We grind and polish concrete and stone floors in finished buildings, and an operator now walks behind every machine.
We want an autonomous floor grinding machine that works a room alone while that person does the edges.

1. Working width at least 300 mm, with at least 350 N pressing the tool on the floor. Tool speed adjustable up to 450 rpm.
2. It takes our stock steel diamond shoes: 6 mm thick plus 8 mm segments, 54 mm long, 44 to 72 mm wide. Each has three drive pins, 6 mm in diameter and 5 mm long: one on the centre line, 8 mm from the narrow end, and two 44 mm apart, 12 mm from the wide end.
3. Battery power at 51.2 V nominal, to suit our chargers. 1.5 hours of work at a total draw of 1,950 W.
4. It must bear short peaks of 72 N m at the tool and 45 N m at any driven wheel.
5. It passes a 600 mm door opening. Stowed in the van, it is at most 950 mm long and 1,100 mm high.
6. Mass at most 150 kg. One person must be able to wheel it with the power off and change its shoes without lifting gear, pushing with no more than 300 N.
7. The tool stays flat on the floor through changes of slope of 6 degrees fore and aft and 2 degrees across.
8. It finds its way by our ultra-wideband site beacons, at no more than 0.25 m/s.
9. It stops when it touches a person or object, meets a drop, is tipped, or its stop button is pressed. The tool then stands still within 1 second.
10. Feet, cords and broken shoes must be kept apart from the turning tool.
11. Sealed to IP54 against dust and splashed water.
12. We need 60 machines a year, at a cost to us of no more than 14,000 euros each.

**Design reasoning**

**1. Let the machine's own weight do the grinding**

The brief asks for 350 N on the tool. I stand the machine on two driven wheels and the tool itself. The mass is estimated at 116 kg, but the pieces may add up to 130 kg, with the centre about 140 mm ahead of the axle. The tool is 428 mm ahead, so it carries 116 × 9.81 × 140 / 428 = 372 N, or about 417 N at 130 kg.

The alternative is a front caster with a floating head. Only the head's own 37 kg would then press, or 363 N, which leaves hardly any margin.

**2. Turning the disc**

- Six shoes put their segments at a mean radius of 161 mm. At a friction of 0.5 they ask for 417 × 0.161 × 0.5 = 34 N m.
- A 1.5 kW motor gives 4.8 N m. Through an 8:1 planetary gearbox at 95% that is 36 N m, up to 375 rpm. A direct drive would need a motor with seven times the torque.
- Weakening the motor's field takes it to 4,000 rpm and the tool to 500 rpm for polishing. 27 N m remain there, enough for a friction of 0.4.
- The spindle runs in two 6206 bearings in a steel sleeve. Its upper end floats in the gearbox's output, which only turns it.

**3. Keeping the tool flat**

Two flat arms, 60 × 10 mm, carry the head on a free pivot that moves 7 degrees nose down and 10 nose up. A buffer in an arc slot ends the travel. With the head hanging, each arm carries 181 N at 200 mm from its first fixing: 36 N m on 6,000 mm³, or 6 MPa.

Across the machine the arms are rigid, so a rubber disc between spindle and tool plate gives 3 degrees of tilt. It also softens torque peaks. At 72 N m each of its three driving screws carries 72 / (3 × 0.055) = 436 N.

**4. Driving and holding a straight line**

- The tool's torque tries to turn the whole machine. On a 410 mm track, a 72 N m peak asks 176 N of each wheel, or 17.6 N m at a radius of 100 mm. With 383 N on each tyre at 116 kg that needs a grip of 0.46, which dust may deny: to be tested, and the tool's torque limited if they slip.
- A 200 W servo gives 0.64 × 40 = 25.6 N m through a worm gearbox, and about 18 after losses.
- An in-line gearmotor doesn't fit. From the middle to the chassis plate there are 135 mm, and the servo alone takes 116. A worm gearbox lets it stand upright.
- A sprung 8 mm pin at a radius of 42 mm locks each wheel to its shaft. At 45 N m it carries 1,071 N, a shear of 21 MPa. Pulled out, it frees the wheel for pushing.

**5. One person, one handle**

The handle reaches 800 mm and is pinned at 30 degrees for work. Tipping takes 130 × 9.81 × 140 / 729 = 245 N at the grip. Past balance at 32 degrees, the machine lies back on the grip at 57 degrees, with the tool in reach. The shoes are held by magnets and driven by their pins; a slot beside each lets a lever pry it off.

The tube is 25 × 2.5 mm in S355. Half of 300 N at 726 mm from the pin gives 109 N m on about 870 mm³ at the pin's holes, or 125 MPa. A fixed handle would make the machine 1,400 mm long. Unpinned, this one folds forward onto the head.

**6. A closed cabinet that still opens**

Vents would work against IP54, so there are none. A fan stirs the air, and about 1.1 m² of steel should give off 100 W at a rise of 19 K; the losses inside have still to be added up. The fan runs among cables that could reach its blades, so a bought guard covers each side of it and the cables must be tied back, with ties that aren't in the model yet. The electrics sit on a tray above the battery, and both slide out through one rear opening.

The cabinet drops over the chassis deck onto four tapered pins, whose collars set the squeeze of a foam seal. Four mounts then slide outward to meet its walls and are locked from below, so welding errors need no shims.

**7. Power, signals and stopping**

- The 51.2 V, 60 Ah pack feeds an 80 A fuse, a disconnect, a contactor and three drivers. 3,072 Wh / 1,950 W = 1.58 h.
- A 24 V converter ahead of the contactor keeps the controller alive after a stop.
- A safety relay watches the stop button and a 10 degree tilt switch. It first makes the drivers brake, and after 0.5 s removes their torque.
- A safety edge rings the head, under a skirt that ends 20 mm above the floor. One that ended at 66 mm would pass over a foot. A lower one would touch the floor on a cross slope of 2 degrees once the segments are worn: 8 + 231 × sin 2° = 16 mm, and 3 mm for the rubber's sag and uneven floors. Two floor sensors look down 155 mm ahead of the tool's centre. Automatic speed is held to 0.2 m/s.
- The beacon antenna stands in a plastic mast above the steel.
- The head's power cable loops over the motor, and its sensor lead hangs in a bight under the deck, with slack for the whole pitch. Wheel cables pass through grommets in the deck.

**8. Making sixty a year**

The cost aim and this volume rule out moulds and press tools, and favour catalogue drives.

- Chassis, arms and mounts: laser-cut or sawn S235, welded and powder coated. Bearing, pin and spigot holes are finished after cutting.
- Cabinet panels: 2 mm DC01, laser cut, with one fold joining front and top. Corners are welded and ground.
- Shafts, hubs and sleeves: turned. The wheel shaft is 42CrMo4, the spindle, its sleeve and its drive hub C45, the wheel hubs 6061.
- Head cover and tool guard: spun from 2 mm 5052, which needs only a simple former.
- Mast foot, radome and sensor pods: printed PA12, which lets radio through and needs no mould.
- Bought: motors, gearboxes, drivers, battery, tyres, bearings, seals, switches, sensors, screen and connectors.

**9. Putting it together, and taking it apart**

1. Weld and coat the frame; fit the deck seal and slide in the rear mounts.
2. Bolt in the wheel gearmotors, then flanges and wheels.
3. Build the spindle in its sleeve, then the head, guard, coupler and tool.
4. Hang the arms on the head, bolt and pin them to the chassis, and slide in the front mounts.
5. Fit the battery runners and hood.
6. Lower the equipped cabinet, screw it to the mounts and lock them.
7. Fit the handle; slide in tray and battery; close the cover and test the stop circuit.

For service, ten screws open the rear. The battery slides out under about 70 N, but at 28 kg it takes two people to carry. The dust skirt's clamp is turned from below, with a flexible nut driver.

**10. Check against the brief**

1. Width: met, 346 mm over the segments. Force: not shown, 372 to 417 N by estimate; to be weighed, with ballast added if it falls short. Speed: met, 500 rpm.
2. Shoes: met, the tool plate's 6.2 mm pin holes lie 8 mm from the narrow end and 12 mm from the wide one, 44 mm apart.
3. Run time: to be tested. A new, full pack gives 1.58 h by calculation, with only 5% in hand, which ageing soon takes, so a larger pack has to be worked out.
4. Peaks: met at the tool's gearbox, rated at 90 N m, and at the wheel pin, at 21 MPa in shear and 1,071 × 6.5 / 50 = 139 MPa in bending, against about 200 for even soft stainless steel. The spindle's keys bear 5,760 / (12 × 3) = 160 MPa, under the 300 or so of C45. The worm gearboxes and the coupler's screws in their rubber are to be tested, as is a wheel hitting a kerb.
5. Door: met, 506 mm, or 526 with the wheel pins pulled. Stowed: met, 817 mm long and 955 high.
6. Mass: met by estimate, 116 to 130 kg. Handling: met by calculation for wheeling, 245 N to tip, but missed for changing the shoes. Lying on its grip, the machine stays there up to a pull of about 240 N at the farthest shoe. A person can pull harder and be crushed, so a fold-out prop must hold it there; its length, its hinge and where it folds away have to be worked out.
7. Slopes: met fore and aft, 7 and 10 degrees. Across: 3 degrees, met until the segments have worn by about 5 mm, and missed after that, when the guard's edge touches the floor at 2 degrees. Once the ring in point 10 is there, the edge must rise to 18 mm: 8 + 188 × sin 2° = 14.6 mm, and 3 mm for the rubber's sag and uneven floors.
8. Speed: met, 0.2 m/s. Beacon reception: to be tested.
9. Stopping: partly missed. The edge passes over objects lower than 24 mm, the wheels and the cabinet have none, the tool's front is already about 25 mm over a drop when the floor sensors see it, and no sensor sees a drop in the wheels' own tracks or when reversing. Wheels and cabinet need edges of their own, and floor sensors must look a stopping distance beyond the tool and the wheels, whichever way they move; the places and leads of all these have to be worked out. The edge and floor sensors also act only through the controller, whose fault would blind them, so they need a safety-rated input. The changes in this section aren't in the model below yet, and hold up its release. The tool should stop in about 0.3 s; to be tested.
10. Guarding: partly missed. It is met for feet and whole shoes on a level floor, by a metal guard down to 12 mm. Thin cords, and the gap of up to 19 mm on a cross slope of 2 degrees, are left to the rubber skirt: to be tested. A broken-off segment, 8 mm high, passes under the metal too, so a metal ring with a plastic sole must ride on the floor around it, hung loosely from the head so that tipping doesn't leave it behind. Its hangers and its room beside the floor sensors have to be worked out; whether it scratches a polished floor is to be tested.
11. IP54: to be tested. The screen's clamping screws and the panels' raw edges are the doubtful places. The motors, rangers, screen, switches, lamp, power connector and charge socket have no stated rating, so IP54 must go into their orders.
12. Cost: not costed, so not shown; quotes and hours must be added up against 14,000 euros before release. Catalogue drives, flat sheet and the absence of moulds serve it.

There is no suction port, so dry dust stays under the skirt. Its quartz harms the lungs, so the head needs a port for a dust extractor, whose hose and supply have to be worked out.

Trade-off that I accept: a strip of at least 80 mm is left along a side wall, because the wheels stand wider than the tool.

design.py (build123d, millimetres) builds the pieces and their assembly, and ends with product, the parts list, where each made piece names the folder of its shop programs. Its other words: bodies: what moves as one, the first standing still; joins: how the copies of a body hold; joints: a tree, each at 0 in the pose drawn; stops: copies that meet at the end of a range; couples: gears, screws, belts and cables; rolls: how it runs on the floor; cables: drawn only; order: each copy with the way it comes from, and how far; show: about six seconds of the product at work; along: threaded on before the wire is fixed; yearly: how many are made in a year; spec: the ratings, loads, sizes and flows of such a product; drives: what moves each axis; tools: tool points with their payload. Part 1 of 4:

FILE: design.py
"""Autonomous floor grinding machine: a battery cabinet on two driven wheels, with one grinding head on two arms."""
from functools import partial
from math import cos, radians, sin, tan

from build123d import *


def polar(r, angle, about=(0, 0)):
    return (about[0] + r * cos(radians(angle)), about[1] + r * sin(radians(angle)))


def ring_of(count, pcd, start=0, about=(0, 0)):
    return [polar(pcd / 2, start + 360 * k / count, about) for k in range(count)]


def corners(dx, dy, about=(0, 0)):
    """The corners of a pattern dx by dy; two points if one of them is 0."""
    return sorted({(about[0] + a * dx / 2, about[1] + b * dy / 2) for a in (-1, 1) for b in (-1, 1)})


# The origin lies on the floor under the middle of the axle. The head is toward -x, the left side toward -y.
SIDES = (-1, 1)
CLEAR = {3: 3.4, 4: 4.5, 5: 5.5, 6: 6.6, 8: 9, 10: 11}  # clearance holes
LEAD = 0.5  # lead-in chamfer
SLIP, PILOT, FREE = 0.03, 0.1, 0.14  # off a shaft that slides into an H7 bore, off a large spigot, and off a shaft that floats by more than its spigots can be off
TIGHT, END_FLOAT = 0.02, 0.2  # of a bearing's seat; between the outer rings of a pair and their shoulders
SWITCH_THREAD, SWITCH_HOLE, SWITCH_DEPTH = 22, 22.3, 40  # IEC 60947-5-1 panel hole
CLINCH = {4: (5.4, 7.9, 2), 6: (8.7, 11, 4)}  # self-clinching nuts: hole, body, height
SEAL_T, SEAL_SQUEEZE = 0.8, 0.2  # flat rubber seals, as fitted

# Cabinet
CAB_FRONT, CAB_REAR, CAB_HALF, CAB_TOP = -248, 152, 170, 760
SHEET = 2
CAB_INSIDE = CAB_HALF - SHEET
SILL_Z, ARCH_R, EAR_Z, EAR_END, TAIL_Z = 195, 97, 178, -212, 158
FRONT_SILL_Z = 212  # clears the arms
FRONT_SCREWS = [(-230, 191), (-209, 223)]
REAR_SCREWS = [(114, 236), (136, 232), (134, 180)]
CORNER_PLATE = (100, 150, 160, 248)
SCREEN_AT, SCREEN, SCREEN_CUT, SCREEN_GLASS = (-42, -32), (163, 226.5), (152, 215), (88, 156)  # 7 inch HMI panel cut-out
SCREEN_BEZEL_H, SCREEN_RIM, SCREEN_BORDER = 6, 10, 8
SCREEN_DEPTH, SCREEN_CLIP_PITCH, SCREEN_CLIP_Z, SCREEN_JACK_OFF = 32, 150, -22, 6
MAST_AT, MAST_FOOT_D, MAST_NECK_D, MAST_NECK_H, MAST_H, MAST_PCD = (-206, 130), 76, 20, 38, 195, 58
MAST_TUBE_D, MAST_TUBE_WALL, MAST_SOCKET_L, DECK_SCREW_SEAT = 14, 2, 30, 7
MAST_FLOOR, MAST_BUSH = 2, (13, 9, 4)  # the foot lines the hole for the antenna's lead
MAST_TUBE_L = MAST_NECK_H + MAST_SOCKET_L - MAST_FLOOR
ANTENNA_D, ANTENNA_L, ANTENNA_SPIGOT_D, ANTENNA_SPIGOT_L, ANTENNA_Z = 12, 110, 9.8, 15, CAB_TOP + MAST_FLOOR + MAST_TUBE_L  # it stands above the steel tube
DISCONNECT_AT, DISCONNECT, DISCONNECT_PITCH = (-79, 130), (70, 66, 34), (56, 52)
LAMP_AT = (8, 131)
ROW_X, ROW_Y, ROW_PITCH = 84, 135, 78
STOP_AT, START_AT, MODE_AT, KEY_AT = ROW = [(ROW_X, ROW_Y - k * ROW_PITCH) for k in range(4)]
STOP_STROKE, START_STROKE, SWITCH_TURN, KEY_TURN, KEY_RING_R, KEY_RING_Z = 4, 3, 90, 60, 12, 29
POD_Y, POD_Z, POD, RANGER_THREAD = 135, 676, (44, 76, 25), 18
REAR_RANGER_AT = (0, 178)
PLUG_Z, POWER_PLUG_Y, SIGNAL_PLUG_Y, POWER_PLUG_PITCH, SIGNAL_PLUG_PITCH = 402, -120, -52, 44, 34
POWER_PLUG_HOLE, SIGNAL_PLUG_HOLE, SOCKET_DEPTH = 32, 26, 22
ELBOW_START, ELBOW_R, ELBOW_ANGLE, ELBOW_END = 104, 32, 60, 12
CHARGE_AT = (18, 742)
OPENING_HALF, OPENING_Z0, OPENING_Z1, LID_LAP, LID_SCREW_OFF, LID_HOLE = 144, 309, 703, 23, 13, 5  # service opening
GASKET_T, LID_GAP = 2.4, 1.6  # washers stop the cover when the gasket is squeezed by a third
LID_X = CAB_REAR + LID_GAP
LID_ROWS = [OPENING_Z0 - LID_SCREW_OFF + k * (OPENING_Z1 - OPENING_Z0 + 2 * LID_SCREW_OFF) / 3 for k in range(4)]
LID_SCREWS = [(s * (OPENING_HALF + LID_SCREW_OFF), z) for s in SIDES for z in LID_ROWS] + [(0, LID_ROWS[0]), (0, LID_ROWS[-1])]

# Handle. It serves to wheel the machine, and as its rest for a change of shoes: the machine balances at 32 degrees,
# and lies on the grip at 57, where 140 N m hold it (70 without the battery), or 240 N at the farthest shoe.
TUBE_D, TUBE_WALL, HANDLE_Y, HANDLE_STUB, HANDLE_REACH, HANDLE_BEND_R, HANDLE_ANGLE = 25, 2.5, 190, 78, 800, 75, 30
HANDLE_PIVOT, PIN_RADIUS, PIN_D, PIN_HOLE, PIN_L = (36, 672), 74, 10, 10.3, 55
PIN_HOLES = [polar(PIN_RADIUS, a, HANDLE_PIVOT) for a in (HANDLE_ANGLE, 90)]
HANDLE_SCREWS = [(81, 631), (24, 627)]
HANDLE_PLATE, HANDLE_PLATE_T = [(12, 608), (96, 614), (122, 720), (50, 757.5), (12, 757.5)], 12
HANDLE_SLEEVE_D, HANDLE_SLEEVE_BORE, HANDLE_HOLE, HANDLE_COLLAR_D, HANDLE_COLLAR_L = 14, 10.2, 14.2, 28, 5
# Two disc springs a side press the saddles with 2100 N: 15 N m of friction against 12 of the handle's weight
SADDLE_T, SADDLE_H, SADDLE_BORE, THRUST_WASHER, HANDLE_WASHER = 2.5, 8, 14.3, (28, 14.2, 1), (30, 10.5, 2.5)
DISC_SPRING, DISC_SPRING_H = (28, 14.2, 1.25), 1.5  # DIN 2093, 2.1 high when free
THRUST_WASHER_Y = HANDLE_Y + TUBE_D / 2 + SADDLE_T
DISC_SPRING_Y = THRUST_WASHER_Y + THRUST_WASHER[2]
HANDLE_SLEEVE_L = DISC_SPRING_Y + 2 * DISC_SPRING_H - CAB_HALF

# Chassis
AXLE_Z, PLATE_T, CHASSIS_Y = 100, 6, 135
DECK_Z, DECK_T, DECK_GAP = 300, 3, 3
DECK_TOP = DECK_Z + DECK_T
CHASSIS_OUTLINE = [(-244, 162), (-166, 162), (-58, 98), (-42, 54), (70, 54), (148, 175), (148, DECK_Z), (-244, DECK_Z)]  # its rear corner is cut back for tipping
WINDOW_AT, WINDOW_D = (62, 160), 44
TIE_AT, TIE_D = (-41, 203), 20
CROSS, CROSS_WALL, CROSS_R, CROSS_HALF, CROSSES_AT = 30, 3, 4, 152, [(-172, 256), (125, 206)]
# Each mount slides out of its cross tube on a stub until it meets the cabinet, and is then locked from below
STUB, STUB_L, LOCK_Y, LOCK_HOLE, MOUNT_WASHER = 22, 66, 112, 13, (23, 8.4, 4)
MOUNT_Y = CAB_INSIDE - PLATE_T
STUBS_AT = [(x, z - CROSS / 2 + CROSS_WALL + STUB / 2) for x, z in CROSSES_AT]
STUB_THREAD_Z = LOCK_Y - MOUNT_Y + STUB_L
FRONT_MOUNT = [(-244, 180), (-212, 180), (-190, 214), (-150, 232), (-150, 278), (-194, 278), (-244, 228)]
REAR_MOUNT, HEEL_R = [(148, 106), (148, 248), (102, 248), (102, 184), (78, 140), (78, 106)], 62  # the heels clear the floor when the machine lies on its grip
# The cabinet's ledge stands on four tapered pins, whose collars set the squeeze of the deck seal
SEAT_PINS, SEAT_PIN_D, SEAT_PIN_L, SEAT_PIN_HOLE, SEAT_COLLAR_D, SEAT_H, SEAT_SHANK_D = [(x, s * 149) for x in (-226, 131) for s in SIDES], 8, 12, 8.6, 14, 3, 6
LEDGE_T, LEDGE_W, LEDGE_LUG, LEDGE_Z, DECK_SEAL = 3, 14, 24, DECK_TOP + SEAT_H, (8, 4.5)
GROMMET_X, GROMMET_HOLE, GROMMET_WAY = -217, 26, 4

# Wheel drives
WORM_OFFSET, WORM_HALF, WORM_HOLLOW_HALF, WORM_SPIGOT, WORM_PCD, WORM_BORE, WORM_NECK, WORM_THREAD, WORM_RATIO = 40, 36.5, 39, 60, 75, 18, 70, 10, 40  # size 040 worm gearbox
WORM_Y = CHASSIS_Y - WORM_HALF
GROMMETS_AT = [(GROMMET_X, y) for y in (-WORM_Y, 0, WORM_Y)]
SERVO, SERVO_L, SERVO_PCD, SERVO_SPIGOT, SERVO_SHAFT, SERVO_FLANGE_T = 60, 116, 70, 50, 14, 7  # 60 mm servo flange
SERVO_PORTS = {"motor": (-44, 0, 52), "encoder": (-44, 0, 100)}
KEY6_L, KEY6_SHORT_L, KEY6_DEPTH, KEY6_RISE, KEY8_L, KEY8_DEPTH, KEY8_RISE = 40, 18, 3.5, 2.8, 20, 4, 3.3  # DIN 6885 A
END_WASHER_D, END_WASHER_T, END_THREAD = 36, 4, 18

# Wheels; stations are distances from the middle plane
WHEEL_D, TYRE_W, TREAD_BLOCKS, RIM_D, RIM_SEAT_D, RIM_LIP, RIM_W, RIM_PCD, RIM_THREAD, TYRE_RIB_R = 200, 60, 44, 128, 116, 3, 50, 94, 16, 78
HUB_Y, HUB_WEB, HUB_L, HUB_BOSS_D, DISH_T = 180, 34, 49, 54, 4
HUB_BEARING = (20, 42, 12)  # 6004
FLANGE_D, FLANGE_T, FLANGE_L, FLANGE_GAP, FLANGE_BORE, FLANGE_BOSS_D, RING_SEAT_D = 104, 8, 24, 2, 22, 38, 26
SHAFT_Y = WORM_Y - WORM_HOLLOW_HALF + 1.5
SHAFT_COLLAR, SHAFT_SEAT, SHAFT_NECK, SHAFT_L = (y - SHAFT_Y for y in (WORM_Y + WORM_HOLLOW_HALF, HUB_Y - FLANGE_L, HUB_Y - 0.5, HUB_Y + HUB_L - 0.5))
SHAFT_KEY_Z, FLANGE_KEY_Z, SHAFT_ROOT_R = 48, SHAFT_SEAT + 11.5, 1.5
CAP_D, CAP_T = 52, 6
PLUNGER_R, PLUNGER_ANGLE, PLUNGER_THREAD, PLUNGER_L, PLUNGER_PIN, PLUNGER_HOLE, PLUNGER_STROKE, KNOB_D = 42, -45, 16, 52, 8, 8.2, 10, 32
PLUNGER_SPACER = (21, 16.5, 15)  # lifts the hexagon out of the dish, where a spanner reaches it
PLUNGER_AT = polar(PLUNGER_R, PLUNGER_ANGLE)
PLUNGER_HOLES = ring_of(6, 2 * PLUNGER_R, PLUNGER_ANGLE)
HUB_WINDOWS, HUB_WINDOW_D = ring_of(4, 2 * PLUNGER_R, PLUNGER_ANGLE)[1:], 20

# Arms and head pivot
HEAD_X, PIVOT_Z, PITCH_RANGE = -428, 178, (-7, 10)
ARM_T, ARM_H, ARM_NOSE, ARM_PAD_END = 10, 60, 30, 54
ARM_Y = CHASSIS_Y - ARM_T
ARM_BOLTS, ARM_END = [(-180, 186), (-100, 186)], -80
ARM_DOWELS, ARM_DOWEL = [(-228, 186), (-124, 186)], (8, 16)  # ISO 8752 spring pins; they set the head level from side to side
PIVOT_D, PIVOT_L, BUSH_D, BUSH_L, BUSH_FLANGE_D, BUSH_FLANGE_T = 16, 25, 22, 9.5, 30, 2  # ISO 7379 shoulder screw
BRACKET_T, BRACKET_X, BRACKET_TOP, BRACKET_BOLTS = 20, (-34, 48), 20, (-22, 34)
BRACKET_DOWELS, BRACKET_DOWEL = (-8, 20), (6, 20)  # ISO 2338; they line up the two pivots
BRACKET_Y = ARM_Y - BUSH_FLANGE_T - 0.5
BUFFER_RADIUS, BUFFER_D, BUFFER_L, DOWEL_D, DOWEL_L = 34, 16, 9, 8, 30

# Head
COVER_Z, COVER_D, COVER_H, COVER_T, COVER_R, COVER_HOLE = 120, 450, 96, 2, 10, 112
COVER_SCREWS = ring_of(6, 380, 30)
SKIRT_Z, SKIRT_H, SKIRT_T = 20, 86, 3  # low enough to meet a foot, and clear of a cross slope when the segments are worn
EDGE_T, EDGE_LEAD_HOLE, EDGE_LEAD_Z = 3, 6, 97  # safety edge under the skirt
EDGE_Z = COVER_Z - COVER_H
GUARD_D, GUARD_Z, GUARD_HOLE, GUARD_SCREWS = 376, 12, 290, ring_of(4, 325)
DUST_SKIRT_D, DUST_SKIRT_Z, DUST_SKIRT_H, BAND_Z, BAND_W, BAND_T = GUARD_D - 1, 1, 40, 24, 12, 0.8
SENSOR_R, SENSOR_ANGLES, SENSOR_FOOT, SENSOR_BODY, SENSOR_PITCH = 203, (140, 220), (16, 54, 3), (16, 30, 26), 44  # floor sensors
JUNCTION_NECK, JUNCTION_HOLE = (10, 30), 11
SENSOR_SCREWS = [polar(s * SENSOR_PITCH / 2, a + 90, polar(SENSOR_R, a)) for a in (*SENSOR_ANGLES, 0) for s in SIDES]
GRAB_PITCH, GRAB_H, GRAB_FOOT = 120, 40, 11
GRABS = [(-170, 0, 90), (0, -193, 0), (0, 193, 0)]  # x, y, turn
GRAB_SCREWS = [polar(s * GRAB_PITCH / 2, turn, (x, y)) for x, y, turn in GRABS for s in SIDES]
HEAD_PLATE_D, HEAD_PLATE_T, HEAD_WINDOWS, HEAD_WINDOW_D = 428, 8, ring_of(4, 276, 45), 76
HEAD_PLATE_Z = COVER_Z - COVER_T - HEAD_PLATE_T
BRACKET_SCREWS, BRACKET_PINS = ([(x, s * (BRACKET_Y - BRACKET_T / 2)) for s in SIDES for x in xs] for xs in (BRACKET_BOLTS, BRACKET_DOWELS))
GEAR_FLANGE_D, GEAR_FLANGE_T, GEAR_SCREWS, GEAR_H, GEAR_RATIO = 200, 12, ring_of(4, 180, 45), 88, 8
GEAR_D, MOTOR_D, MOTOR_H, COWL_D, COWL_H, COWL_SCREW_ANGLE = 144, 132, 152, 142, 70, 245
SPIGOT_D, LOCK_WASHER_T = 110, 2.5
MOTOR_SPIGOT, MOTOR_SCREWS, MOTOR_SHAFT, MOTOR_SCREW_SEAT = 95, ring_of(4, 115, 0), 19, 20  # IEC 60072 face FT115
MOTOR_Z = COVER_Z + GEAR_H
MOTOR_PORTS = {"power": (102, 22, 106), "hall": (100, -57, 45)}
SPINDLE_BEARING, SEAL = (30, 62, 16), (40, 62, 7)  # 6206 and lip seal
SLEEVE_D, SLEEVE_FLANGE_D, SLEEVE_FLANGE_T, SLEEVE_SPIGOT_H, SLEEVE_SCREWS = 80, 148, 9, 4, ring_of(6, 130, 0)
SEGMENT_H, SHOE_T, SHOE_R, SHOES, MAGNET_D, MAGNET_T = 8, 6, 150, 6, 25, 5
SHOE_PIN_SPOTS, SHOE_PIN, SHOE_PIN_HOLE = [(-20, 0), (14, -22), (14, 22)], (6, 5), 6.2  # unequal, so that a shoe fits one way only
PIN_LAND, PIN_RELIEF_D, PRY_SLOT, PRY_SLOT_AT = 2.5, 7.5, (12, 16), (-4, 29)  # a shoe that is pried off doesn't jam
TOOL_D, TOOL_T, TOOL_HOLE = 360, 12, 30
# The coupler winds up 7 degrees at peak torque, of 9 that are free, and can tilt 3 degrees about the hub's boss
COUPLER_D, COUPLER_T, COUPLER_PCD, COUPLER_HOLE, COUPLER_SLEEVE_D, COUPLER_SLEEVE_BORE, COUPLER_SQUEEZE = 150, 12, 110, 44, 14, 8.5, 1.5
HEAD_ROOM_D, WASHER_ROOM_D, DRIVE_BOSS_D, DRIVE_BOSS_H = 32, 42, 66, 4
COUPLER_SLEEVE_L = COUPLER_T - COUPLER_SQUEEZE
COUPLER_WASHER = (24, 8.4, 2)  # ISO 7093 M8
DRIVE_HUB_T, DRIVE_HUB_L, SPINDLE_END_D, BEARING_GAP, SPINDLE_COLLAR_D, SPINDLE_COLLAR_L, SPINDLE_TOP_L = 9, 26, 25, 9, 38, 11, 27
UP_SCREWS, DOWN_SCREWS = ring_of(3, COUPLER_PCD, 60), ring_of(3, COUPLER_PCD, 0)
SHOE_ANGLES = [30 + 360 * k / SHOES for k in range(SHOES)]
MAGNETS = [polar(SHOE_R, a) for a in SHOE_ANGLES]
SHOE_PINS = [polar(v, a + 90, polar(SHOE_R + u, a)) for a in SHOE_ANGLES for u, v in SHOE_PIN_SPOTS]
TOOL_Z = SEGMENT_H + SHOE_T
COUPLER_Z = TOOL_Z + TOOL_T
DRIVE_HUB_Z = COUPLER_Z + COUPLER_T
LOWER_BEARING_Z = DRIVE_HUB_Z + DRIVE_HUB_L
UPPER_BEARING_Z = LOWER_BEARING_Z + SPINDLE_BEARING[2] + BEARING_GAP
SLEEVE_Z, SPINDLE_Z = LOWER_BEARING_Z - 10, DRIVE_HUB_Z + 1
SLEEVE_L = HEAD_PLATE_Z + SLEEVE_SPIGOT_H - SLEEVE_Z
SPINDLE_SEAT, SPINDLE_COLLAR = DRIVE_HUB_L - 0.5, UPPER_BEARING_Z + SPINDLE_BEARING[2] - SPINDLE_Z
SPINDLE_L = SPINDLE_COLLAR + SPINDLE_COLLAR_L + SPINDLE_TOP_L
SPINDLE_KEY_ZS = (12.5, SPINDLE_L - SPINDLE_TOP_L / 2)

# Battery and electrics
BATTERY, BATTERY_X = (320, 230, 245), -45
BATTERY_PORTS = {"plus": (171, 22, 215), "minus": (171, -2, 215), "charge": (171, -60, 215)}
RUNNER, RUNNER_Y, RUNNER_SINK, RUNNER_SCREW_UNDER, RUNNER_SCREW_XS = (300, 25, 8), 70, 14, 0.3, (-95, 95)  # the battery slides out on these, under 70 N
RUNNERS_AT = corners(0, 2 * RUNNER_Y, (BATTERY_X, 0))
RUNNER_SCREWS = [(x + dx, y) for x, y in RUNNERS_AT for dx in RUNNER_SCREW_XS]
BATTERY_Z, BATTERY_REAR = DECK_TOP + RUNNER[2], BATTERY_X + BATTERY[0] / 2
HOOD_T, HOOD_L, HOOD_H, HOOD_HALF, HOOD_FOOT, HOOD_LAP, HOOD_SCREW_Y, HOOD_SCREW_XS = 1.5, 300, 257, 118, 142, 28, 128.5, (-120, 0, 120)
HOOD_SCREWS = [(BATTERY_X + x, s * HOOD_SCREW_Y) for x in HOOD_SCREW_XS for s in SIDES]
DECK_NUTS = HOOD_SCREWS + RUNNER_SCREWS
WALL_T, WALL_H, WALL_FLANGE_H, WALL_RELIEF = 2, 254, 249, 2
EAR_Y, EAR_W, EAR_T, BATTERY_EAR_ZS, TRAY_EAR_Z = 131, 20, 3, (364, 494), 541  # battery and tray are screwed to the walls' rear flanges
BATTERY_SCREWS, TRAY_SCREWS = ([(s * EAR_Y, z) for s in SIDES for z in zs] for zs in (BATTERY_EAR_ZS, [TRAY_EAR_Z]))
# The electrical plate is a tray: it slides out through the service opening, and its front slots run under two washers
PANEL, PANEL_T, PANEL_POST_D, PANEL_POST_H, PANEL_SLOT_W = (-226, 111, -141, 141), 6, 7.1, 8, 8
PANEL_POSTS, PANEL_WASHER, TRAY_EAR_W, TRAY_EAR_XS = [(-180, -34), (-180, 58)], (15, 5.3, 1.2), 16, (82, 98)
TRAY_EAR_SCREWS = [(x, s * EAR_Y) for s in SIDES for x in TRAY_EAR_XS]
PANEL_Z = DECK_TOP + HOOD_H + HOOD_T
PANEL_TOP = PANEL_Z + PANEL_T
# The cabinet has no vents: a fan stirs its air, and its 1.1 m2 of steel give off 100 W at a rise of 19 K
FAN, FAN_T, FAN_HOLE, FAN_PITCH, FAN_X, FAN_RISE, FAN_BRACKET_W, FAN_FOOT, FAN_GUARD_T = 80, 25, 76, 71.5, -53, 56, 88, 30, 1
FAN_SCREWS, FAN_FOOT_SCREWS = corners(FAN_PITCH, FAN_PITCH, (0, FAN_RISE)), corners(0, 50, (19, 0))
FOOT_T = 3
# Each unit: its foot, its body, the pitch of its screws, and its plugs or studs (x, y, diameter) on top.
HEAD_DRIVER = dict(foot=(160, 95), body=(136, 95, 48), screws=(148, 70), ports={"supply": (55, -10, 16), "motor": (-22, -30, 18), "hall": (-55, 38, 11), "bus in": (58, 20, 10), "bus out": (24, 34, 10)})
WHEEL_DRIVER = dict(foot=(130, 34), body=(108, 34, 72), screws=(119, 0), ports={"motor": (-40, 0, 14), "encoder": (-20, 0, 11), "supply": (2, 0, 12), "bus out": (24, 0, 10), "bus in": (42, 0, 10)})
CONVERTER = dict(foot=(130, 60), body=(108, 60, 26), screws=(119, 0), ports={"plus": (10, -8, 8), "minus": (10, -22, 8), "out": (45, 6, 10)})
CONTACTOR = dict(foot=(54, 80), body=(54, 56, 56), screws=(0, 68), ports={"in": (8, 15, 14), "out": (8, -15, 14), "tap": (-18, -2, 7), "coil": (-20, -21, 8)})
MAIN_FUSE = dict(foot=(92, 32), body=(70, 32, 28), screws=(82, 0), ports={"in": (25, 0, 14), "out": (-25, 0, 14)})
FUSE_BLOCK = dict(foot=(100, 64), body=(78, 64, 30), screws=(89, 0), ports={"plus": (-28, 0, 14), "minus": (29, 4, 14), "head": (-6, -22, 14), "left": (14, -22, 11), "right": (-6, 22, 11), "return": (-28, 24, 8)})
CONTROL_FUSE = dict(foot=(58, 18), body=(36, 18, 22), screws=(48, 0), ports={"in": (12, 0, 9), "out": (-12, 0, 7)})
RADIO = dict(foot=(44, 72), body=(44, 50, 22), screws=(0, 61), ports={"data": (12, -14, 9), "antenna": (-10, 16, 7)})
SAFETY_RELAY = dict(foot=(116, 24), body=(96, 24, 50), screws=(106, 0), ports={"coil": (-36, 0, 10), "tilt": (-18, 0, 8), "board": (0, 0, 12), "start": (18, 0, 8), "stop": (36, 0, 10)})
TILT_SWITCH = dict(foot=(20, 40), body=(20, 22, 20), screws=(0, 31), ports={"out": (0, 0, 8)})
HEAD_DRIVER_AT, LEFT_DRIVER_AT, RIGHT_DRIVER_AT, CONVERTER_AT = (-144, -92), (-159, -8), (-159, 32), (-159, 100)
CONTACTOR_AT, MAIN_FUSE_AT, FUSE_BLOCK_AT, CONTROL_FUSE_AT, RADIO_AT, SAFETY_RELAY_AT, TILT_SWITCH_AT = (-58, 98), (62, 100), (58, 46), (20, 130), (-38, -102), (50, -2), (-10, 64)
UNITS = [(HEAD_DRIVER, HEAD_DRIVER_AT), (WHEEL_DRIVER, LEFT_DRIVER_AT), (WHEEL_DRIVER, RIGHT_DRIVER_AT), (CONVERTER, CONVERTER_AT),
         (CONTACTOR, CONTACTOR_AT), (MAIN_FUSE, MAIN_FUSE_AT), (FUSE_BLOCK, FUSE_BLOCK_AT), (CONTROL_FUSE, CONTROL_FUSE_AT), (RADIO, RADIO_AT),
         (SAFETY_RELAY, SAFETY_RELAY_AT), (TILT_SWITCH, TILT_SWITCH_AT)]
UNIT_SCREWS = [p for unit, at in UNITS for p in corners(*unit["screws"], at)] + [(FAN_X + x, y) for x, y in FAN_FOOT_SCREWS]
PORT_H = 10
BOARD, BOARD_CORNER, BOARD_T, BOARD_AT, BOARD_POST_D, BOARD_POST_H = (124, 100), 3, 1.6, (48, -68), 4.2, 12
BOARD_HOLES = [(x, y) for x in (-57, 0, 57) for y in (-45, 45)]
BOARD_Z = PANEL_TOP + BOARD_POST_H - PANEL_T
BOARD_PORTS = {"supply": (-45, 42), "safety": (-27, 42), "lamp": (-11, 42), "head": (22, 42), "fan": (45, 42), "mode": (55, 12), "key": (55, -12),
               "radio": (-55, 18), "bus": (-55, -2), "right ranger": (-55, -22), "left ranger": (-38, -42), "rear ranger": (-18, -42), "screen": (20, -42)}


# Features that many pieces share. Each works on the part that is being built.
def rod(d, z0, z1, at=((0, 0),), mode=Mode.ADD):
    with Locations(*[(x, y, (z0 + z1) / 2) for x, y in at]):
        Cylinder(d / 2, abs(z1 - z0), mode=mode)


def bore(d, z0, z1, at=((0, 0),)):
    rod(d, z0, z1, at, Mode.SUBTRACT)


def block(x0, x1, y0, y1, z0, z1, mode=Mode.ADD):
    with Locations(((x0 + x1) / 2, (y0 + y1) / 2, (z0 + z1) / 2)):
        Box(abs(x1 - x0), abs(y1 - y0), abs(z1 - z0), mode=mode)


def pad(w, h, r, z0, z1, at=((0, 0),), mode=Mode.ADD):
    """A rectangle with round corners, raised from z0 to z1."""
    with BuildSketch(Plane.XY.offset(z0)) as outline:
        with Locations(*at):
            RectangleRounded(w, h, r)
    extrude(outline.sketch, z1 - z0, dir=(0, 0, 1), mode=mode)


def plate(limits, r, thick):
    x0, x1, y0, y1 = limits
    pad(x1 - x0, y1 - y0, r, 0, thick, [((x0 + x1) / 2, (y0 + y1) / 2)])


def hexagon(across, z0, z1, mode=Mode.ADD):
    with BuildSketch(Plane.XY.offset(z0)) as outline:
        RegularPolygon(across / 2, 6, major_radius=False)
    extrude(outline.sketch, z1 - z0, dir=(0, 0, 1), mode=mode)


def blind_thread(d, drill, z0, z1, at=((0, 0),)):
    """Tapped from z0 to z1; the tap drill goes 4 further."""
    bore(d, z0, z1, at)
    bore(drill, z1, z1 + (4 if z1 > z0 else -4), at)


def cross_bore(d, depth, starts, way):
    """Holes that run along way from the given points."""
    with Locations(*[Plane(p, z_dir=way) for p in starts]):
        Cylinder(d / 2, depth, align=(Align.CENTER, Align.CENTER, Align.MIN), mode=Mode.SUBTRACT)


def rims(part, *circles):
    """The round edges about the z axis with the given diameters and heights."""
    return [e for e in part.edges().filter_by(GeomType.CIRCLE) for d, z in circles
            if abs(2 * e.radius - d) < 0.01 and (e.arc_center - Vector(0, 0, z)).length < 0.01]


def key_seat(d, width, depth, length, z):
    """A DIN 6885 keyway in a shaft, on its +x side."""
    with BuildSketch(Plane((d / 2 - depth, 0, z), x_dir=(0, 0, 1), z_dir=(1, 0, 0))) as slot:
        SlotOverall(length, width)
    extrude(slot.sketch, depth + 1, mode=Mode.SUBTRACT)


def folded(line, thick, plane=Plane.XZ):
    """The section of a bent sheet from its middle line, with an inside radius of one thickness."""
    with BuildSketch() as section:
        with BuildLine():
            FilletPolyline(*line, radius=1.5 * thick)
        trace(line_width=thick)
    return plane * section.sketch


def tube(outside, inside, length, edge=0.3):
    with BuildPart() as p:
        rod(outside, 0, length)
        bore(inside, 0, length)
        chamfer(p.edges().filter_by(GeomType.CIRCLE), edge)
    return p.part


# Chassis: a welded frame of two plates, two cross tubes and a deck
def make_chassis_plate():
    with BuildPart() as p:
        with BuildSketch() as outline:
            Polygon(*CHASSIS_OUTLINE, align=None)
            near = lambda k: outline.vertices().sort_by_distance((*CHASSIS_OUTLINE[k], 0))[0]
            fillet([near(k) for k in range(1, 6)], 20)
            with Locations(*CROSSES_AT):
                RectangleRounded(CROSS + 0.4, CROSS + 0.4, CROSS_R, mode=Mode.SUBTRACT)  # for EN 10305-5 precision tube
        extrude(amount=PLATE_T)
        bore(WORM_SPIGOT, 0, PLATE_T, [(0, AXLE_Z)])
        bore(CLEAR[6], 0, PLATE_T, ring_of(4, WORM_PCD, 45, (0, AXLE_Z)))
        bore(WINDOW_D, 0, PLATE_T, [WINDOW_AT])
        bore(CLEAR[8], 0, PLATE_T, [TIE_AT])
        bore(CLEAR[10], 0, PLATE_T, ARM_BOLTS)
        bore(ARM_DOWEL[0], 0, PLATE_T, ARM_DOWELS)  # H12
    return p.part


def make_cross_tube():
    with BuildPart() as p:
        pad(CROSS, CROSS, CROSS_R, -CROSS_HALF, CROSS_HALF)
        pad(CROSS - 2 * CROSS_WALL, CROSS - 2 * CROSS_WALL, CROSS_R - CROSS_WALL, -CROSS_HALF, CROSS_HALF, mode=Mode.SUBTRACT)
        cross_bore(LOCK_HOLE, CROSS_WALL, [(0, -CROSS / 2, s * LOCK_Y) for s in SIDES], (0, 1, 0))
    return p.part


def make_mount_stub():
    with BuildPart() as p:
        block(-STUB / 2, STUB / 2, -STUB / 2, STUB / 2, 0, STUB_L)
        cross_bore(8, STUB, [(0, -STUB / 2, STUB_THREAD_Z)], (0, 1, 0))  # M8
    return p.part


def mount(points, screws, first_r=5):
    with BuildPart() as p:
        with BuildSketch() as outline:
            Polygon(*points, align=None)
            near = lambda point: outline.vertices().sort_by_distance((*point, 0))[0]
            fillet(near(points[0]), first_r)
            fillet([near(point) for point in points[1:]], 5)
        extrude(amount=PLATE_T)
        bore(6, 0, PLATE_T, screws)  # M6
    return p.part


def make_front_mount():
    return mount(FRONT_MOUNT, FRONT_SCREWS)


def make_rear_mount():
    return mount(REAR_MOUNT, REAR_SCREWS, HEEL_R)


def inside_cabinet(gap):
    return CAB_FRONT + SHEET + gap, CAB_REAR - SHEET - gap, -CAB_INSIDE + gap, CAB_INSIDE - gap


def make_deck_seal():
    """As sold: the cabinet's ledge squeezes it by a third."""
    width, height = DECK_SEAL
    with BuildPart() as p:
        block(*inside_cabinet(DECK_GAP), 0, height)
        block(*inside_cabinet(DECK_GAP + width), 0, height, Mode.SUBTRACT)
    return p.part


def make_chassis_deck():
    with BuildPart() as p:
        block(*inside_cabinet(DECK_GAP), 0, DECK_T)
        bore(CLINCH[6][0], 0, DECK_T, DECK_NUTS)
        bore(SEAT_SHANK_D, 0, DECK_T, SEAT_PINS)  # H7
        bore(GROMMET_HOLE, 0, DECK_T, GROMMETS_AT)
    return p.part


def make_cabinet_pin():
    shank, top = SEAT_SHANK_D + 0.04, SEAT_H + SEAT_PIN_L
    with BuildPart() as p:
        rod(shank, -DECK_T - 1, 0)
        rod(SEAT_COLLAR_D, 0, SEAT_H)
        rod(SEAT_PIN_D, SEAT_H, top)
        chamfer(rims(p, (SEAT_PIN_D, top)), 2.5)
        chamfer(rims(p, (shank, -DECK_T - 1)), LEAD)
    return p.part


def make_tie_bar():
    length = 2 * CHASSIS_Y
    with BuildPart() as p:
        rod(TIE_D, 0, length)
        chamfer(p.edges().filter_by(GeomType.CIRCLE), LEAD)
        blind_thread(8, 6.8, 0, END_THREAD)
        blind_thread(8, 6.8, length, length - END_THREAD)
    return p.part


# Wheel shaft and wheel
def make_wheel_shaft():
    inner, seat, journal = WORM_BORE - SLIP, FLANGE_BORE - SLIP, HUB_BEARING[0]
    with BuildPart() as p:
        rod(inner, 0, SHAFT_COLLAR)
        rod(28, SHAFT_COLLAR, SHAFT_SEAT)
        rod(seat, SHAFT_SEAT, SHAFT_NECK)
        rod(journal, SHAFT_NECK, SHAFT_L)  # j5 for the 6004 bearings
        fillet(rims(p, (inner, SHAFT_COLLAR)), SHAFT_ROOT_R)
        chamfer(rims(p, (inner, 0), (28, SHAFT_COLLAR), (28, SHAFT_SEAT), (seat, SHAFT_NECK), (journal, SHAFT_L)), LEAD)
        blind_thread(8, 6.8, 0, END_THREAD)
        blind_thread(8, 6.8, SHAFT_L, SHAFT_L - END_THREAD)
        key_seat(WORM_BORE, 6, KEY6_DEPTH, KEY6_L, SHAFT_KEY_Z)
        key_seat(FLANGE_BORE, 6, KEY6_DEPTH, KEY6_SHORT_L, FLANGE_KEY_Z)
    return p.part


def make_drive_flange():
    face = FLANGE_L - FLANGE_GAP
    with BuildPart() as p:
        rod(FLANGE_BOSS_D, 0, face)
        rod(FLANGE_D, face - FLANGE_T, face)
        rod(RING_SEAT_D, face, FLANGE_L)
        bore(FLANGE_BORE, 0, FLANGE_L)
        chamfer(rims(p, (FLANGE_BOSS_D, 0), (FLANGE_BORE, 0), (FLANGE_D, face), (FLANGE_D, face - FLANGE_T)), LEAD)
        block(0, FLANGE_BORE / 2 + KEY6_RISE, -3, 3, 0, FLANGE_L, Mode.SUBTRACT)  # DIN 6885 keyway
        bore(PLUNGER_HOLE, face - FLANGE_T, face, PLUNGER_HOLES)
    return p.part


def make_wheel_hub():
    seat, width = HUB_BEARING[1] - TIGHT, HUB_BEARING[2]
    with BuildPart() as p:
        rod(RIM_D, 0, RIM_LIP)
        rod(RIM_SEAT_D, RIM_LIP, HUB_WEB)
        rod(HUB_BOSS_D - 0.1, HUB_WEB, HUB_L)
        bore(HUB_BEARING[1] - 6, 0, HUB_L)
        bore(seat, 0, width)  # N7 for the 6004 bearings
        bore(seat, HUB_L - width - END_FLOAT, HUB_L)
        chamfer(rims(p, (RIM_D, 0), (RIM_SEAT_D, HUB_WEB), (HUB_BOSS_D - 0.1, HUB_L), (seat, 0), (seat, HUB_L)), LEAD)
        blind_thread(6, 5, HUB_WEB, HUB_WEB - RIM_THREAD, ring_of(4, RIM_PCD))
        bore(PLUNGER_THREAD, 0, HUB_WEB, [PLUNGER_AT])  # M16 x 1.5
        bore(HUB_WINDOW_D, 0, HUB_WEB, HUB_WINDOWS)
    return p.part


def make_rim_dish():
    height, recess = RIM_W - HUB_WEB, RIM_SEAT_D - 2 * DISH_T
    with BuildPart() as p:
        rod(RIM_SEAT_D, 0, height)
        rod(RIM_D, height - RIM_LIP, height)
        bore(recess, DISH_T, height)
        bore(HUB_BOSS_D, 0, DISH_T)
        chamfer(rims(p, (RIM_D, height), (recess, height), (RIM_SEAT_D, 0), (HUB_BOSS_D, 0)), 1)
        bore(CLEAR[6], 0, DISH_T, ring_of(4, RIM_PCD))
        bore(PLUNGER_THREAD + 0.5, 0, DISH_T, [PLUNGER_AT])
    return p.part


def make_hub_spacer():
    return tube(RING_SEAT_D, HUB_BEARING[0] + 0.2, HUB_L - 2 * HUB_BEARING[2])


def make_wheel_cap():
    with BuildPart() as p:
        rod(RING_SEAT_D, 0, 1)
        rod(CAP_D, 1, CAP_T)
        bore(CLEAR[8], 0, CAP_T)
        chamfer(rims(p, (CAP_D, CAP_T)), 1)
    return p.part


def make_shaft_washer():
    return tube(END_WASHER_D, CLEAR[8], END_WASHER_T)


def make_tyre():
    """As sold: the seat stretches it by 3%, and the lips squeeze it by 2."""
    r, half, bead = WHEEL_D / 2, TYRE_W / 2, RIM_W / 2 - RIM_LIP + 1
    side = [(0.97 * RIM_SEAT_D / 2, bead), (RIM_D / 2 + 0.3, bead), (RIM_D / 2 + 0.3, RIM_W / 2), (72, half), (r, half)]
    with BuildPart() as p:
        with BuildSketch(Plane.XZ) as section:
            Polygon(*[(x, -z) for x, z in side], *side[::-1], align=None)
            fillet(section.vertices().group_by(Axis.X)[-1], 16)
            with Locations((r, -7), (r, 7)):
                Rectangle(8, 3, mode=Mode.SUBTRACT)
            with Locations((TYRE_RIB_R, -half), (TYRE_RIB_R, half)):  # sidewall ribs
                Circle(1.2)
        revolve(axis=Axis.Z)
        with PolarLocations(r, TREAD_BLOCKS, 180 / TREAD_BLOCKS):
            with Locations((0, 0, -half), (0, 0, half)):
                Box(14, 5, 2 * (half - 7), mode=Mode.SUBTRACT)
    return p.part


def make_plunger_spacer():
    return tube(*PLUNGER_SPACER)


def make_plunger_body():
    with BuildPart() as p:
        rod(PLUNGER_THREAD, -PLUNGER_L, 0)
        hexagon(19, 0, 8)
        rod(14, 8, 9.5)
        bore(PLUNGER_PIN + 0.1, -PLUNGER_L, 9.5)
        bore(12.1, -20, -17 + PLUNGER_STROKE)
    return p.part


def make_plunger_pin():
    tip = -(PLUNGER_SPACER[2] + DISH_T + HUB_WEB + FLANGE_GAP + FLANGE_T - 1)
    with BuildPart() as p:
        rod(PLUNGER_PIN, tip, 10)
        rod(12, -20, -17)
        rod(KNOB_D, 10, 20)
        chamfer(rims(p, (PLUNGER_PIN, tip), (KNOB_D, 10), (KNOB_D, 20)), 1)
        bore(14, 19, 20)
    return p.part


# Wheel gearmotor: the origin of the gearbox is the middle of its hollow shaft
def make_worm_case():
    worm = [(WORM_OFFSET, 0)]
    with BuildPart() as p:
        with BuildSketch(Plane.XZ):
            RectangleRounded(100, 100, 14)
        extrude(amount=WORM_HALF - 4, both=True)
        Cylinder(43.5, 2 * WORM_HALF, rotation=(90, 0, 0))
        Cylinder((WORM_SPIGOT - SLIP) / 2, 2 * WORM_HOLLOW_HALF - 1, rotation=(90, 0, 0))
        rod(58, -46, WORM_NECK - 8, worm)
        pad(SERVO + 2, SERVO + 2, 5, WORM_NECK - 8, WORM_NECK, worm)
        Cylinder(15.05, 2 * WORM_HOLLOW_HALF, rotation=(90, 0, 0), mode=Mode.SUBTRACT)
        Cylinder(30.5, 21, rotation=(90, 0, 0), mode=Mode.SUBTRACT)
        bore(20.1, -40.1, 30, worm)
        bore(24.1, 29.9, WORM_NECK, worm)
        bore(SERVO_SPIGOT, WORM_NECK - 3.5, WORM_NECK, worm)
        bore(5, WORM_NECK - 8, WORM_NECK, ring_of(4, SERVO_PCD, 45, worm[0]))
        for s in SIDES:
            cross_bore(6, WORM_THREAD, [(x, s * WORM_HALF, z) for x, z in ring_of(4, WORM_PCD, 45)], (0, -s, 0))
    return p.part


def make_worm():
    with BuildPart() as p:
        rod(20, -40, 30)
        rod(24, 30, WORM_NECK - 4)
        bore(SERVO_SHAFT, WORM_NECK - 31, WORM_NECK)
        block(0, 9.3, -2.5, 2.5, WORM_NECK - 31, WORM_NECK, Mode.SUBTRACT)
    return p.part


def make_worm_wheel():
    with BuildPart() as p:
        rod(30, -WORM_HOLLOW_HALF, WORM_HOLLOW_HALF)
        rod(59, -10.4, 10.4)
        bore(WORM_BORE, -WORM_HOLLOW_HALF, WORM_HOLLOW_HALF)
        chamfer(rims(p, (WORM_BORE, -WORM_HOLLOW_HALF), (WORM_BORE, WORM_HOLLOW_HALF)), SHAFT_ROOT_R)
        block(0, WORM_BORE / 2 + KEY6_RISE, -3, 3, -WORM_HOLLOW_HALF, WORM_HOLLOW_HALF, Mode.SUBTRACT)
    return p.part


def make_servo_case():
    holes = ring_of(4, SERVO_PCD, 45)
    with BuildPart() as p:
        pad(SERVO, SERVO, 4, 0, SERVO_L)
        rod(SERVO_SPIGOT - SLIP, -3, 0)
        pad(16, 16, 4, SERVO_FLANGE_T, SERVO_L, corners(SERVO - 5, SERVO - 5), Mode.SUBTRACT)
        bore(CLEAR[5], 0, SERVO_FLANGE_T, holes)
        for x, y, z in SERVO_PORTS.values():
            block(x, -SERVO / 2, y - 9, y + 9, z - 7, z + 7)
        bore(SERVO_SHAFT + 0.1, -3, 105)
        bore(31, 14.9, 55.1)
        bore(41, 71.9, 76.1)
    return p.part


def make_servo_rotor():
    with BuildPart() as p:
        rod(SERVO_SHAFT, -30, 104)
        block(0, 9, -2.5, 2.5, -27, -7)  # key
        rod(30, 15, 55)  # magnets
        rod(40, 72, 76)  # brake disc
    return p.part


# Arms: the origin is the head's pivot
def arm_nose(end):
    with BuildSketch() as outline:
        with Locations(((end - ARM_NOSE) / 2, 0)):
            RectangleRounded(end + ARM_NOSE, ARM_H, 12)
        Circle(BUSH_D / 2, mode=Mode.SUBTRACT)  # H7
    return outline.sketch


def make_arm():
    with BuildPart() as p:
        extrude(arm_nose(ARM_END - HEAD_X), ARM_T)
        with BuildSketch():  # the head's buffer runs in this slot
            with BuildLine(mode=Mode.PRIVATE) as way:
                CenterArc((0, 0), BUFFER_RADIUS, -PITCH_RANGE[1], PITCH_RANGE[1] - PITCH_RANGE[0])
            SlotArc(way.edges()[0], BUFFER_D + 0.6)
        extrude(amount=ARM_T, mode=Mode.SUBTRACT)
        bore(10, 0, ARM_T, [(x - HEAD_X, z - PIVOT_Z) for x, z in ARM_BOLTS])  # M10
        bore(ARM_DOWEL[0], 0, ARM_T, [(x - HEAD_X, z - PIVOT_Z) for x, z in ARM_DOWELS])  # H12
    return p.part


def make_arm_pad():
    with BuildPart() as p:
        extrude(arm_nose(ARM_PAD_END), ARM_T)
    return p.part


def make_pivot_bush():
    tight, running = BUSH_D + 0.06, PIVOT_D + 0.25  # pressing closes the bore by 0.06
    with BuildPart() as p:
        rod(BUSH_FLANGE_D, -BUSH_FLANGE_T, 0)
        rod(tight, 0, BUSH_L)
        bore(running, -BUSH_FLANGE_T, BUSH_L)
        chamfer(rims(p, (tight, BUSH_L), (running, -BUSH_FLANGE_T), (BUSH_FLANGE_D, -BUSH_FLANGE_T)), LEAD)
    return p.part


def make_pivot_bracket():
    foot = COVER_Z - PIVOT_Z
    with BuildPart() as p:
        with BuildSketch() as outline:
            Polygon((BRACKET_X[0], foot), (BRACKET_X[1], foot), (BRACKET_X[1], BRACKET_TOP), (BRACKET_X[0], BRACKET_TOP), align=None)
            fillet(outline.vertices().group_by(Axis.Y)[-1], 16)
        extrude(amount=BRACKET_T)
        bore(12, 0, BRACKET_T)  # M12
        bore(DOWEL_D, 0, BRACKET_T, [(BUFFER_RADIUS, 0)])  # H12 for the ISO 8752 spring pin
        for d, depth in ((8, END_THREAD), (6.8, END_THREAD + 4)):  # M8
            cross_bore(d, depth, [(x, foot, BRACKET_T / 2) for x in BRACKET_BOLTS], (0, 1, 0))
        cross_bore(BRACKET_DOWEL[0], BRACKET_DOWEL[1] / 2 + 2, [(x, foot, BRACKET_T / 2) for x in BRACKET_DOWELS], (0, 1, 0))  # H7, in the milled foot
    return p.part


def make_shoulder_screw():
    with BuildPart() as p:
        rod(12, -18, 0)
        rod(PIVOT_D, 0, PIVOT_L)
        rod(24, PIVOT_L, PIVOT_L + 11)
        chamfer(rims(p, (24, PIVOT_L + 11), (12, -18)), 1)
        hexagon(8, PIVOT_L + 5, PIVOT_L + 11, Mode.SUBTRACT)
    return p.part


# Head
def make_head_plate():
    with BuildPart() as p:
        rod(HEAD_PLATE_D, 0, HEAD_PLATE_T)
        bore(SPIGOT_D, 0, HEAD_PLATE_T)  # H7: centres the sleeve from below and the gearbox from above
        chamfer(rims(p, (SPIGOT_D, HEAD_PLATE_T)), LEAD)
        bore(HEAD_WINDOW_D, 0, HEAD_PLATE_T, HEAD_WINDOWS)
        bore(CLEAR[8], 0, HEAD_PLATE_T, BRACKET_SCREWS)
        bore(BRACKET_DOWEL[0], 0, HEAD_PLATE_T, BRACKET_PINS)  # H7
        bore(JUNCTION_HOLE, 0, HEAD_PLATE_T, [(SENSOR_R, 0)])
        bore(8, 0, HEAD_PLATE_T, GEAR_SCREWS)  # M8
        bore(6, 0, HEAD_PLATE_T, SLEEVE_SCREWS + GRAB_SCREWS + GUARD_SCREWS)  # M6
        bore(4, 0, HEAD_PLATE_T, COVER_SCREWS + SENSOR_SCREWS)  # M4
    return p.part


def spun_pan(d, height, hole):
    """z = 0 is the inside of its top, and its wall stands toward +z."""
    with BuildPart() as p:
        rod(d, -COVER_T, height - COVER_T)
        bore(d - 2 * COVER_T, 0, height)
        fillet(rims(p, (d - 2 * COVER_T, 0)), COVER_R - COVER_T)
        fillet(rims(p, (d, -COVER_T)), COVER_R)
        bore(hole, -COVER_T, 0)
    return p.part


COVER_HOLES = {CLEAR[8]: GEAR_SCREWS + BRACKET_SCREWS, CLEAR[6]: GRAB_SCREWS, CLEAR[4]: COVER_SCREWS, BRACKET_DOWEL[0] + 1: BRACKET_PINS, JUNCTION_HOLE: [(SENSOR_R, 0)]}
EDGE_LEAD_AT = (COVER_D / 2, 0, COVER_Z - COVER_T - EDGE_LEAD_Z)

def make_head_cover():
    with BuildPart() as p:
        add(spun_pan(COVER_D, COVER_H, COVER_HOLE))
        for d, points in COVER_HOLES.items():
            bore(d, -COVER_T, 0, [(x, -y) for x, y in points])
        cross_bore(EDGE_LEAD_HOLE, 2 * COVER_T, [EDGE_LEAD_AT], (-1, 0, 0))
    return p.part


def make_tool_guard():
    with BuildPart() as p:  # keeps feet and cords from the tool, and a shoe that breaks loose inside
        add(spun_pan(GUARD_D, HEAD_PLATE_Z - GUARD_Z, GUARD_HOLE))
        bore(CLEAR[6], -COVER_T, 0, GUARD_SCREWS)
    return p.part


def make_skirt():
    inside = COVER_D + 2 * EDGE_T
    return ring(inside + 2 * SKIRT_T, inside, SKIRT_H)


def make_safety_edge():
    return ring(COVER_D + 2 * EDGE_T, COVER_D, SKIRT_Z + SKIRT_H - EDGE_Z)


def make_dust_skirt():
    """As cut: it is stretched onto the guard, shuts the gap under it, and is set higher as the shoes wear."""
    return ring(DUST_SKIRT_D + 2 * SKIRT_T, DUST_SKIRT_D, DUST_SKIRT_H)


def make_skirt_clamp():
    r = DUST_SKIRT_D / 2 + SKIRT_T
    with BuildPart() as p:
        rod(2 * (r + BAND_T), 0, BAND_W)
        block(r - 1, r + 11, -10, 10, 0, BAND_W)  # worm housing
        with Locations((r + 6, 12, BAND_W / 2)):
            Cylinder(4, 8, rotation=(90, 0, 0))
        bore(2 * r - 0.6, 0, BAND_W)  # drawn into the rubber
    return p.part


def head_sensor(neck=None):
    """It hangs under the head plate, between guard and cover."""
    with BuildPart() as p:
        pad(*SENSOR_FOOT[:2], 3, -SENSOR_FOOT[2], 0)
        pad(*SENSOR_BODY[:2], 3, -SENSOR_BODY[2], 0)
        if neck:
            rod(neck[0], 0, neck[1])
        else:
            bore(10, -SENSOR_BODY[2], 1 - SENSOR_BODY[2], corners(0, 14))  # lenses
        bore(CLEAR[4], -SENSOR_FOOT[2], 0, corners(0, SENSOR_PITCH))
    return p.part


def make_grab_handle():
    half = GRAB_PITCH / 2
    with BuildPart() as p:
        with BuildSketch(Plane.XZ) as side:
            Polygon((-half - 9, 0), (half + 9, 0), (half + 9, GRAB_H - 16), (half - 8, GRAB_H), (-half + 8, GRAB_H), (-half - 9, GRAB_H - 16), align=None)
            fillet(side.vertices().filter_by(lambda v: v.Y > 1), 14)
            RectangleRounded(GRAB_PITCH - 20, 2 * (GRAB_H - 9), 10, mode=Mode.SUBTRACT)
        extrude(amount=10, both=True)
        fillet([e for f in p.faces().filter_by(Axis.Y) for e in f.edges() if e.center().Z > 0.1], 2.5)
        bore(CLEAR[6], 0, GRAB_FOOT, corners(GRAB_PITCH, 0))
        bore(11, GRAB_FOOT, GRAB_H, corners(GRAB_PITCH, 0))
    return p.part


def make_spindle_sleeve():
    seat, width = SPINDLE_BEARING[1] - TIGHT, SPINDLE_BEARING[2]
    under = SLEEVE_L - SLEEVE_SPIGOT_H
    with BuildPart() as p:
        rod(SLEEVE_D, 0, under)
        rod(SLEEVE_FLANGE_D, under - SLEEVE_FLANGE_T, under)
        rod(SPIGOT_D - PILOT, under, SLEEVE_L)
        bore(SPINDLE_BEARING[1] - 7, 0, SLEEVE_L)
        bore(seat, 0, LOWER_BEARING_Z + width - SLEEVE_Z)  # M7 for the 6206 bearings and the seal
        bore(seat, UPPER_BEARING_Z - END_FLOAT - SLEEVE_Z, SLEEVE_L)
        chamfer(rims(p, (SLEEVE_D, 0), (seat, 0), (seat, SLEEVE_L), (SPIGOT_D - PILOT, SLEEVE_L), (SLEEVE_FLANGE_D, under), (SLEEVE_FLANGE_D, under - SLEEVE_FLANGE_T)), LEAD)
        bore(CLEAR[6], under - SLEEVE_FLANGE_T, under, SLEEVE_SCREWS)
    return p.part


def make_spindle():
    end, tip, journal, top = SPINDLE_END_D - SLIP, SPINDLE_END_D - FREE, SPINDLE_BEARING[0] + TIGHT / 2, SPINDLE_COLLAR + SPINDLE_COLLAR_L
    with BuildPart() as p:
        rod(end, 0, SPINDLE_SEAT)
        rod(journal, SPINDLE_SEAT, SPINDLE_COLLAR)  # k5 for the 6206 bearings
        rod(SPINDLE_COLLAR_D, SPINDLE_COLLAR, top)
        rod(tip, top, SPINDLE_L)  # the gearbox only turns it
        chamfer(rims(p, (end, 0), (journal, SPINDLE_SEAT), (SPINDLE_COLLAR_D, SPINDLE_COLLAR), (SPINDLE_COLLAR_D, top), (tip, SPINDLE_L)), LEAD)
        blind_thread(8, 6.8, 0, END_THREAD)
        for z in SPINDLE_KEY_ZS:
            key_seat(SPINDLE_END_D, 8, KEY8_DEPTH, KEY8_L, z)
    return p.part


def make_spindle_spacer():
    return tube(SPINDLE_COLLAR_D, SPINDLE_BEARING[0] + 0.2, BEARING_GAP)


def make_drive_hub():
    top = DRIVE_BOSS_H + DRIVE_HUB_T
    with BuildPart() as p:
        rod(DRIVE_BOSS_D, 0, DRIVE_BOSS_H)  # carries the head's weight into the rubber
        rod(COUPLER_D - 2, DRIVE_BOSS_H, top)
        rod(SEAL[0], top, DRIVE_HUB_L)
        bore(SPINDLE_END_D, 0, DRIVE_HUB_L)
        chamfer(rims(p, (DRIVE_BOSS_D, 0), (COUPLER_D - 2, DRIVE_BOSS_H), (COUPLER_D - 2, top), (SEAL[0], DRIVE_HUB_L), (SPINDLE_END_D, DRIVE_HUB_L)), LEAD)
        block(0, SPINDLE_END_D / 2 + KEY8_RISE, -4, 4, 0, DRIVE_HUB_L, Mode.SUBTRACT)  # DIN 6885 keyway
        bore(8, DRIVE_BOSS_H, top, UP_SCREWS)  # M8
        bore(HEAD_ROOM_D, DRIVE_BOSS_H, top, DOWN_SCREWS)
    return p.part


def make_coupler_disc():
    with BuildPart() as p:  # 70 Shore A
        rod(COUPLER_D, 0, COUPLER_T)
        bore(COUPLER_HOLE, 0, COUPLER_T)
        bore(COUPLER_SLEEVE_D, 0, COUPLER_T, UP_SCREWS + DOWN_SCREWS)
    return p.part


def make_coupler_sleeve():
    return tube(COUPLER_SLEEVE_D, COUPLER_SLEEVE_BORE, COUPLER_SLEEVE_L)


def make_coupler_post():
    with BuildPart() as p:
        rod(COUPLER_WASHER[0], 0, DRIVE_BOSS_H)
        rod(COUPLER_SLEEVE_D, -COUPLER_SLEEVE_L, 0)
        bore(COUPLER_SLEEVE_BORE, -COUPLER_SLEEVE_L, DRIVE_BOSS_H)
        chamfer(rims(p, (COUPLER_WASHER[0], 0), (COUPLER_WASHER[0], DRIVE_BOSS_H), (COUPLER_SLEEVE_D, -COUPLER_SLEEVE_L)), LEAD)
    return p.part


def make_tool_plate():
    with BuildPart() as p:
        rod(TOOL_D, 0, TOOL_T)
        bore(TOOL_HOLE, 0, TOOL_T)
        bore(WASHER_ROOM_D, 0, TOOL_T, UP_SCREWS)
        with BuildSketch():  # a lever goes in here, under the edge of each shoe
            with PolarLocations(SHOE_R, SHOES, SHOE_ANGLES[0]), Locations(PRY_SLOT_AT):
                RectangleRounded(*PRY_SLOT, 3)
        extrude(amount=TOOL_T, mode=Mode.SUBTRACT)
        bore(8, 0, TOOL_T, DOWN_SCREWS)  # M8
        bore(MAGNET_D + 0.2, 0, MAGNET_T, MAGNETS)
        bore(5, 0, TOOL_T, MAGNETS)  # M5
        bore(SHOE_PIN_HOLE, 0, TOOL_T, SHOE_PINS)
        point = (PIN_RELIEF_D - SHOE_PIN_HOLE) / 2 / tan(radians(59))
        bore(PIN_RELIEF_D, PIN_LAND + point, TOOL_T, SHOE_PINS)
        with Locations(*[(x, y, PIN_LAND + point / 2) for x, y in SHOE_PINS]):
            Cone(SHOE_PIN_HOLE / 2, PIN_RELIEF_D / 2, point, mode=Mode.SUBTRACT)
    return p.part


def make_shoe_magnet():
    with BuildPart() as p:
        rod(MAGNET_D, -MAGNET_T, 0)
        CounterSinkHole(CLEAR[5] / 2, 5.6, counter_sink_angle=90)
    return p.part


def make_diamond_shoe():
    with BuildPart() as p:
        with BuildSketch(Plane.XY.offset(SEGMENT_H)) as outline:
            Polygon((-28, -22), (26, -36), (26, 36), (-28, 22), align=None)
            fillet(outline.vertices(), 5)
        extrude(amount=SHOE_T)
        rod(24, 0, SEGMENT_H, [(10, -16), (10, 16)])
        rod(SHOE_PIN[0], TOOL_Z, TOOL_Z + SHOE_PIN[1], SHOE_PIN_SPOTS)
    return p.part


# Head gearbox and motor
def make_planetary_case():
    with BuildPart() as p:
        rod(GEAR_FLANGE_D, 0, GEAR_FLANGE_T)
        rod(GEAR_D, GEAR_FLANGE_T, GEAR_H)
        rod(SPIGOT_D - SLIP, -5.5, 0)
        fillet(rims(p, (GEAR_D, GEAR_FLANGE_T)), 5)
        chamfer(rims(p, (GEAR_FLANGE_D, GEAR_FLANGE_T), (GEAR_D, GEAR_H)), 1.5)
        bore(44.1, -5.5, 25)
        bore(101, 24.9, 47)
        bore(32.1, 47, GEAR_H)
        bore(MOTOR_SPIGOT, GEAR_H - 4, GEAR_H)
        bore(CLEAR[8], 0, GEAR_H, GEAR_SCREWS + MOTOR_SCREWS)
        bore(13.6, -5.5, MOTOR_SCREW_SEAT, MOTOR_SCREWS)
    return p.part


def make_planet_carrier():
    with BuildPart() as p:
        rod(44, -3.5, 25)
        rod(90, 25, 30)
        rod(43, 30, 46.9, ring_of(3, 57.6))
        bore(SPINDLE_END_D, -3.5, 25)
        block(0, SPINDLE_END_D / 2 + KEY8_RISE, -4, 4, -3.5, 25, Mode.SUBTRACT)
    return p.part


def make_sun_gear():
    with BuildPart() as p:
        rod(14, 30.1, 47)
        rod(32, 47, GEAR_H - 4.5)
        bore(MOTOR_SHAFT, GEAR_H - 40.5, GEAR_H)
        block(0, 12.3, -3, 3, GEAR_H - 38, GEAR_H, Mode.SUBTRACT)
    return p.part
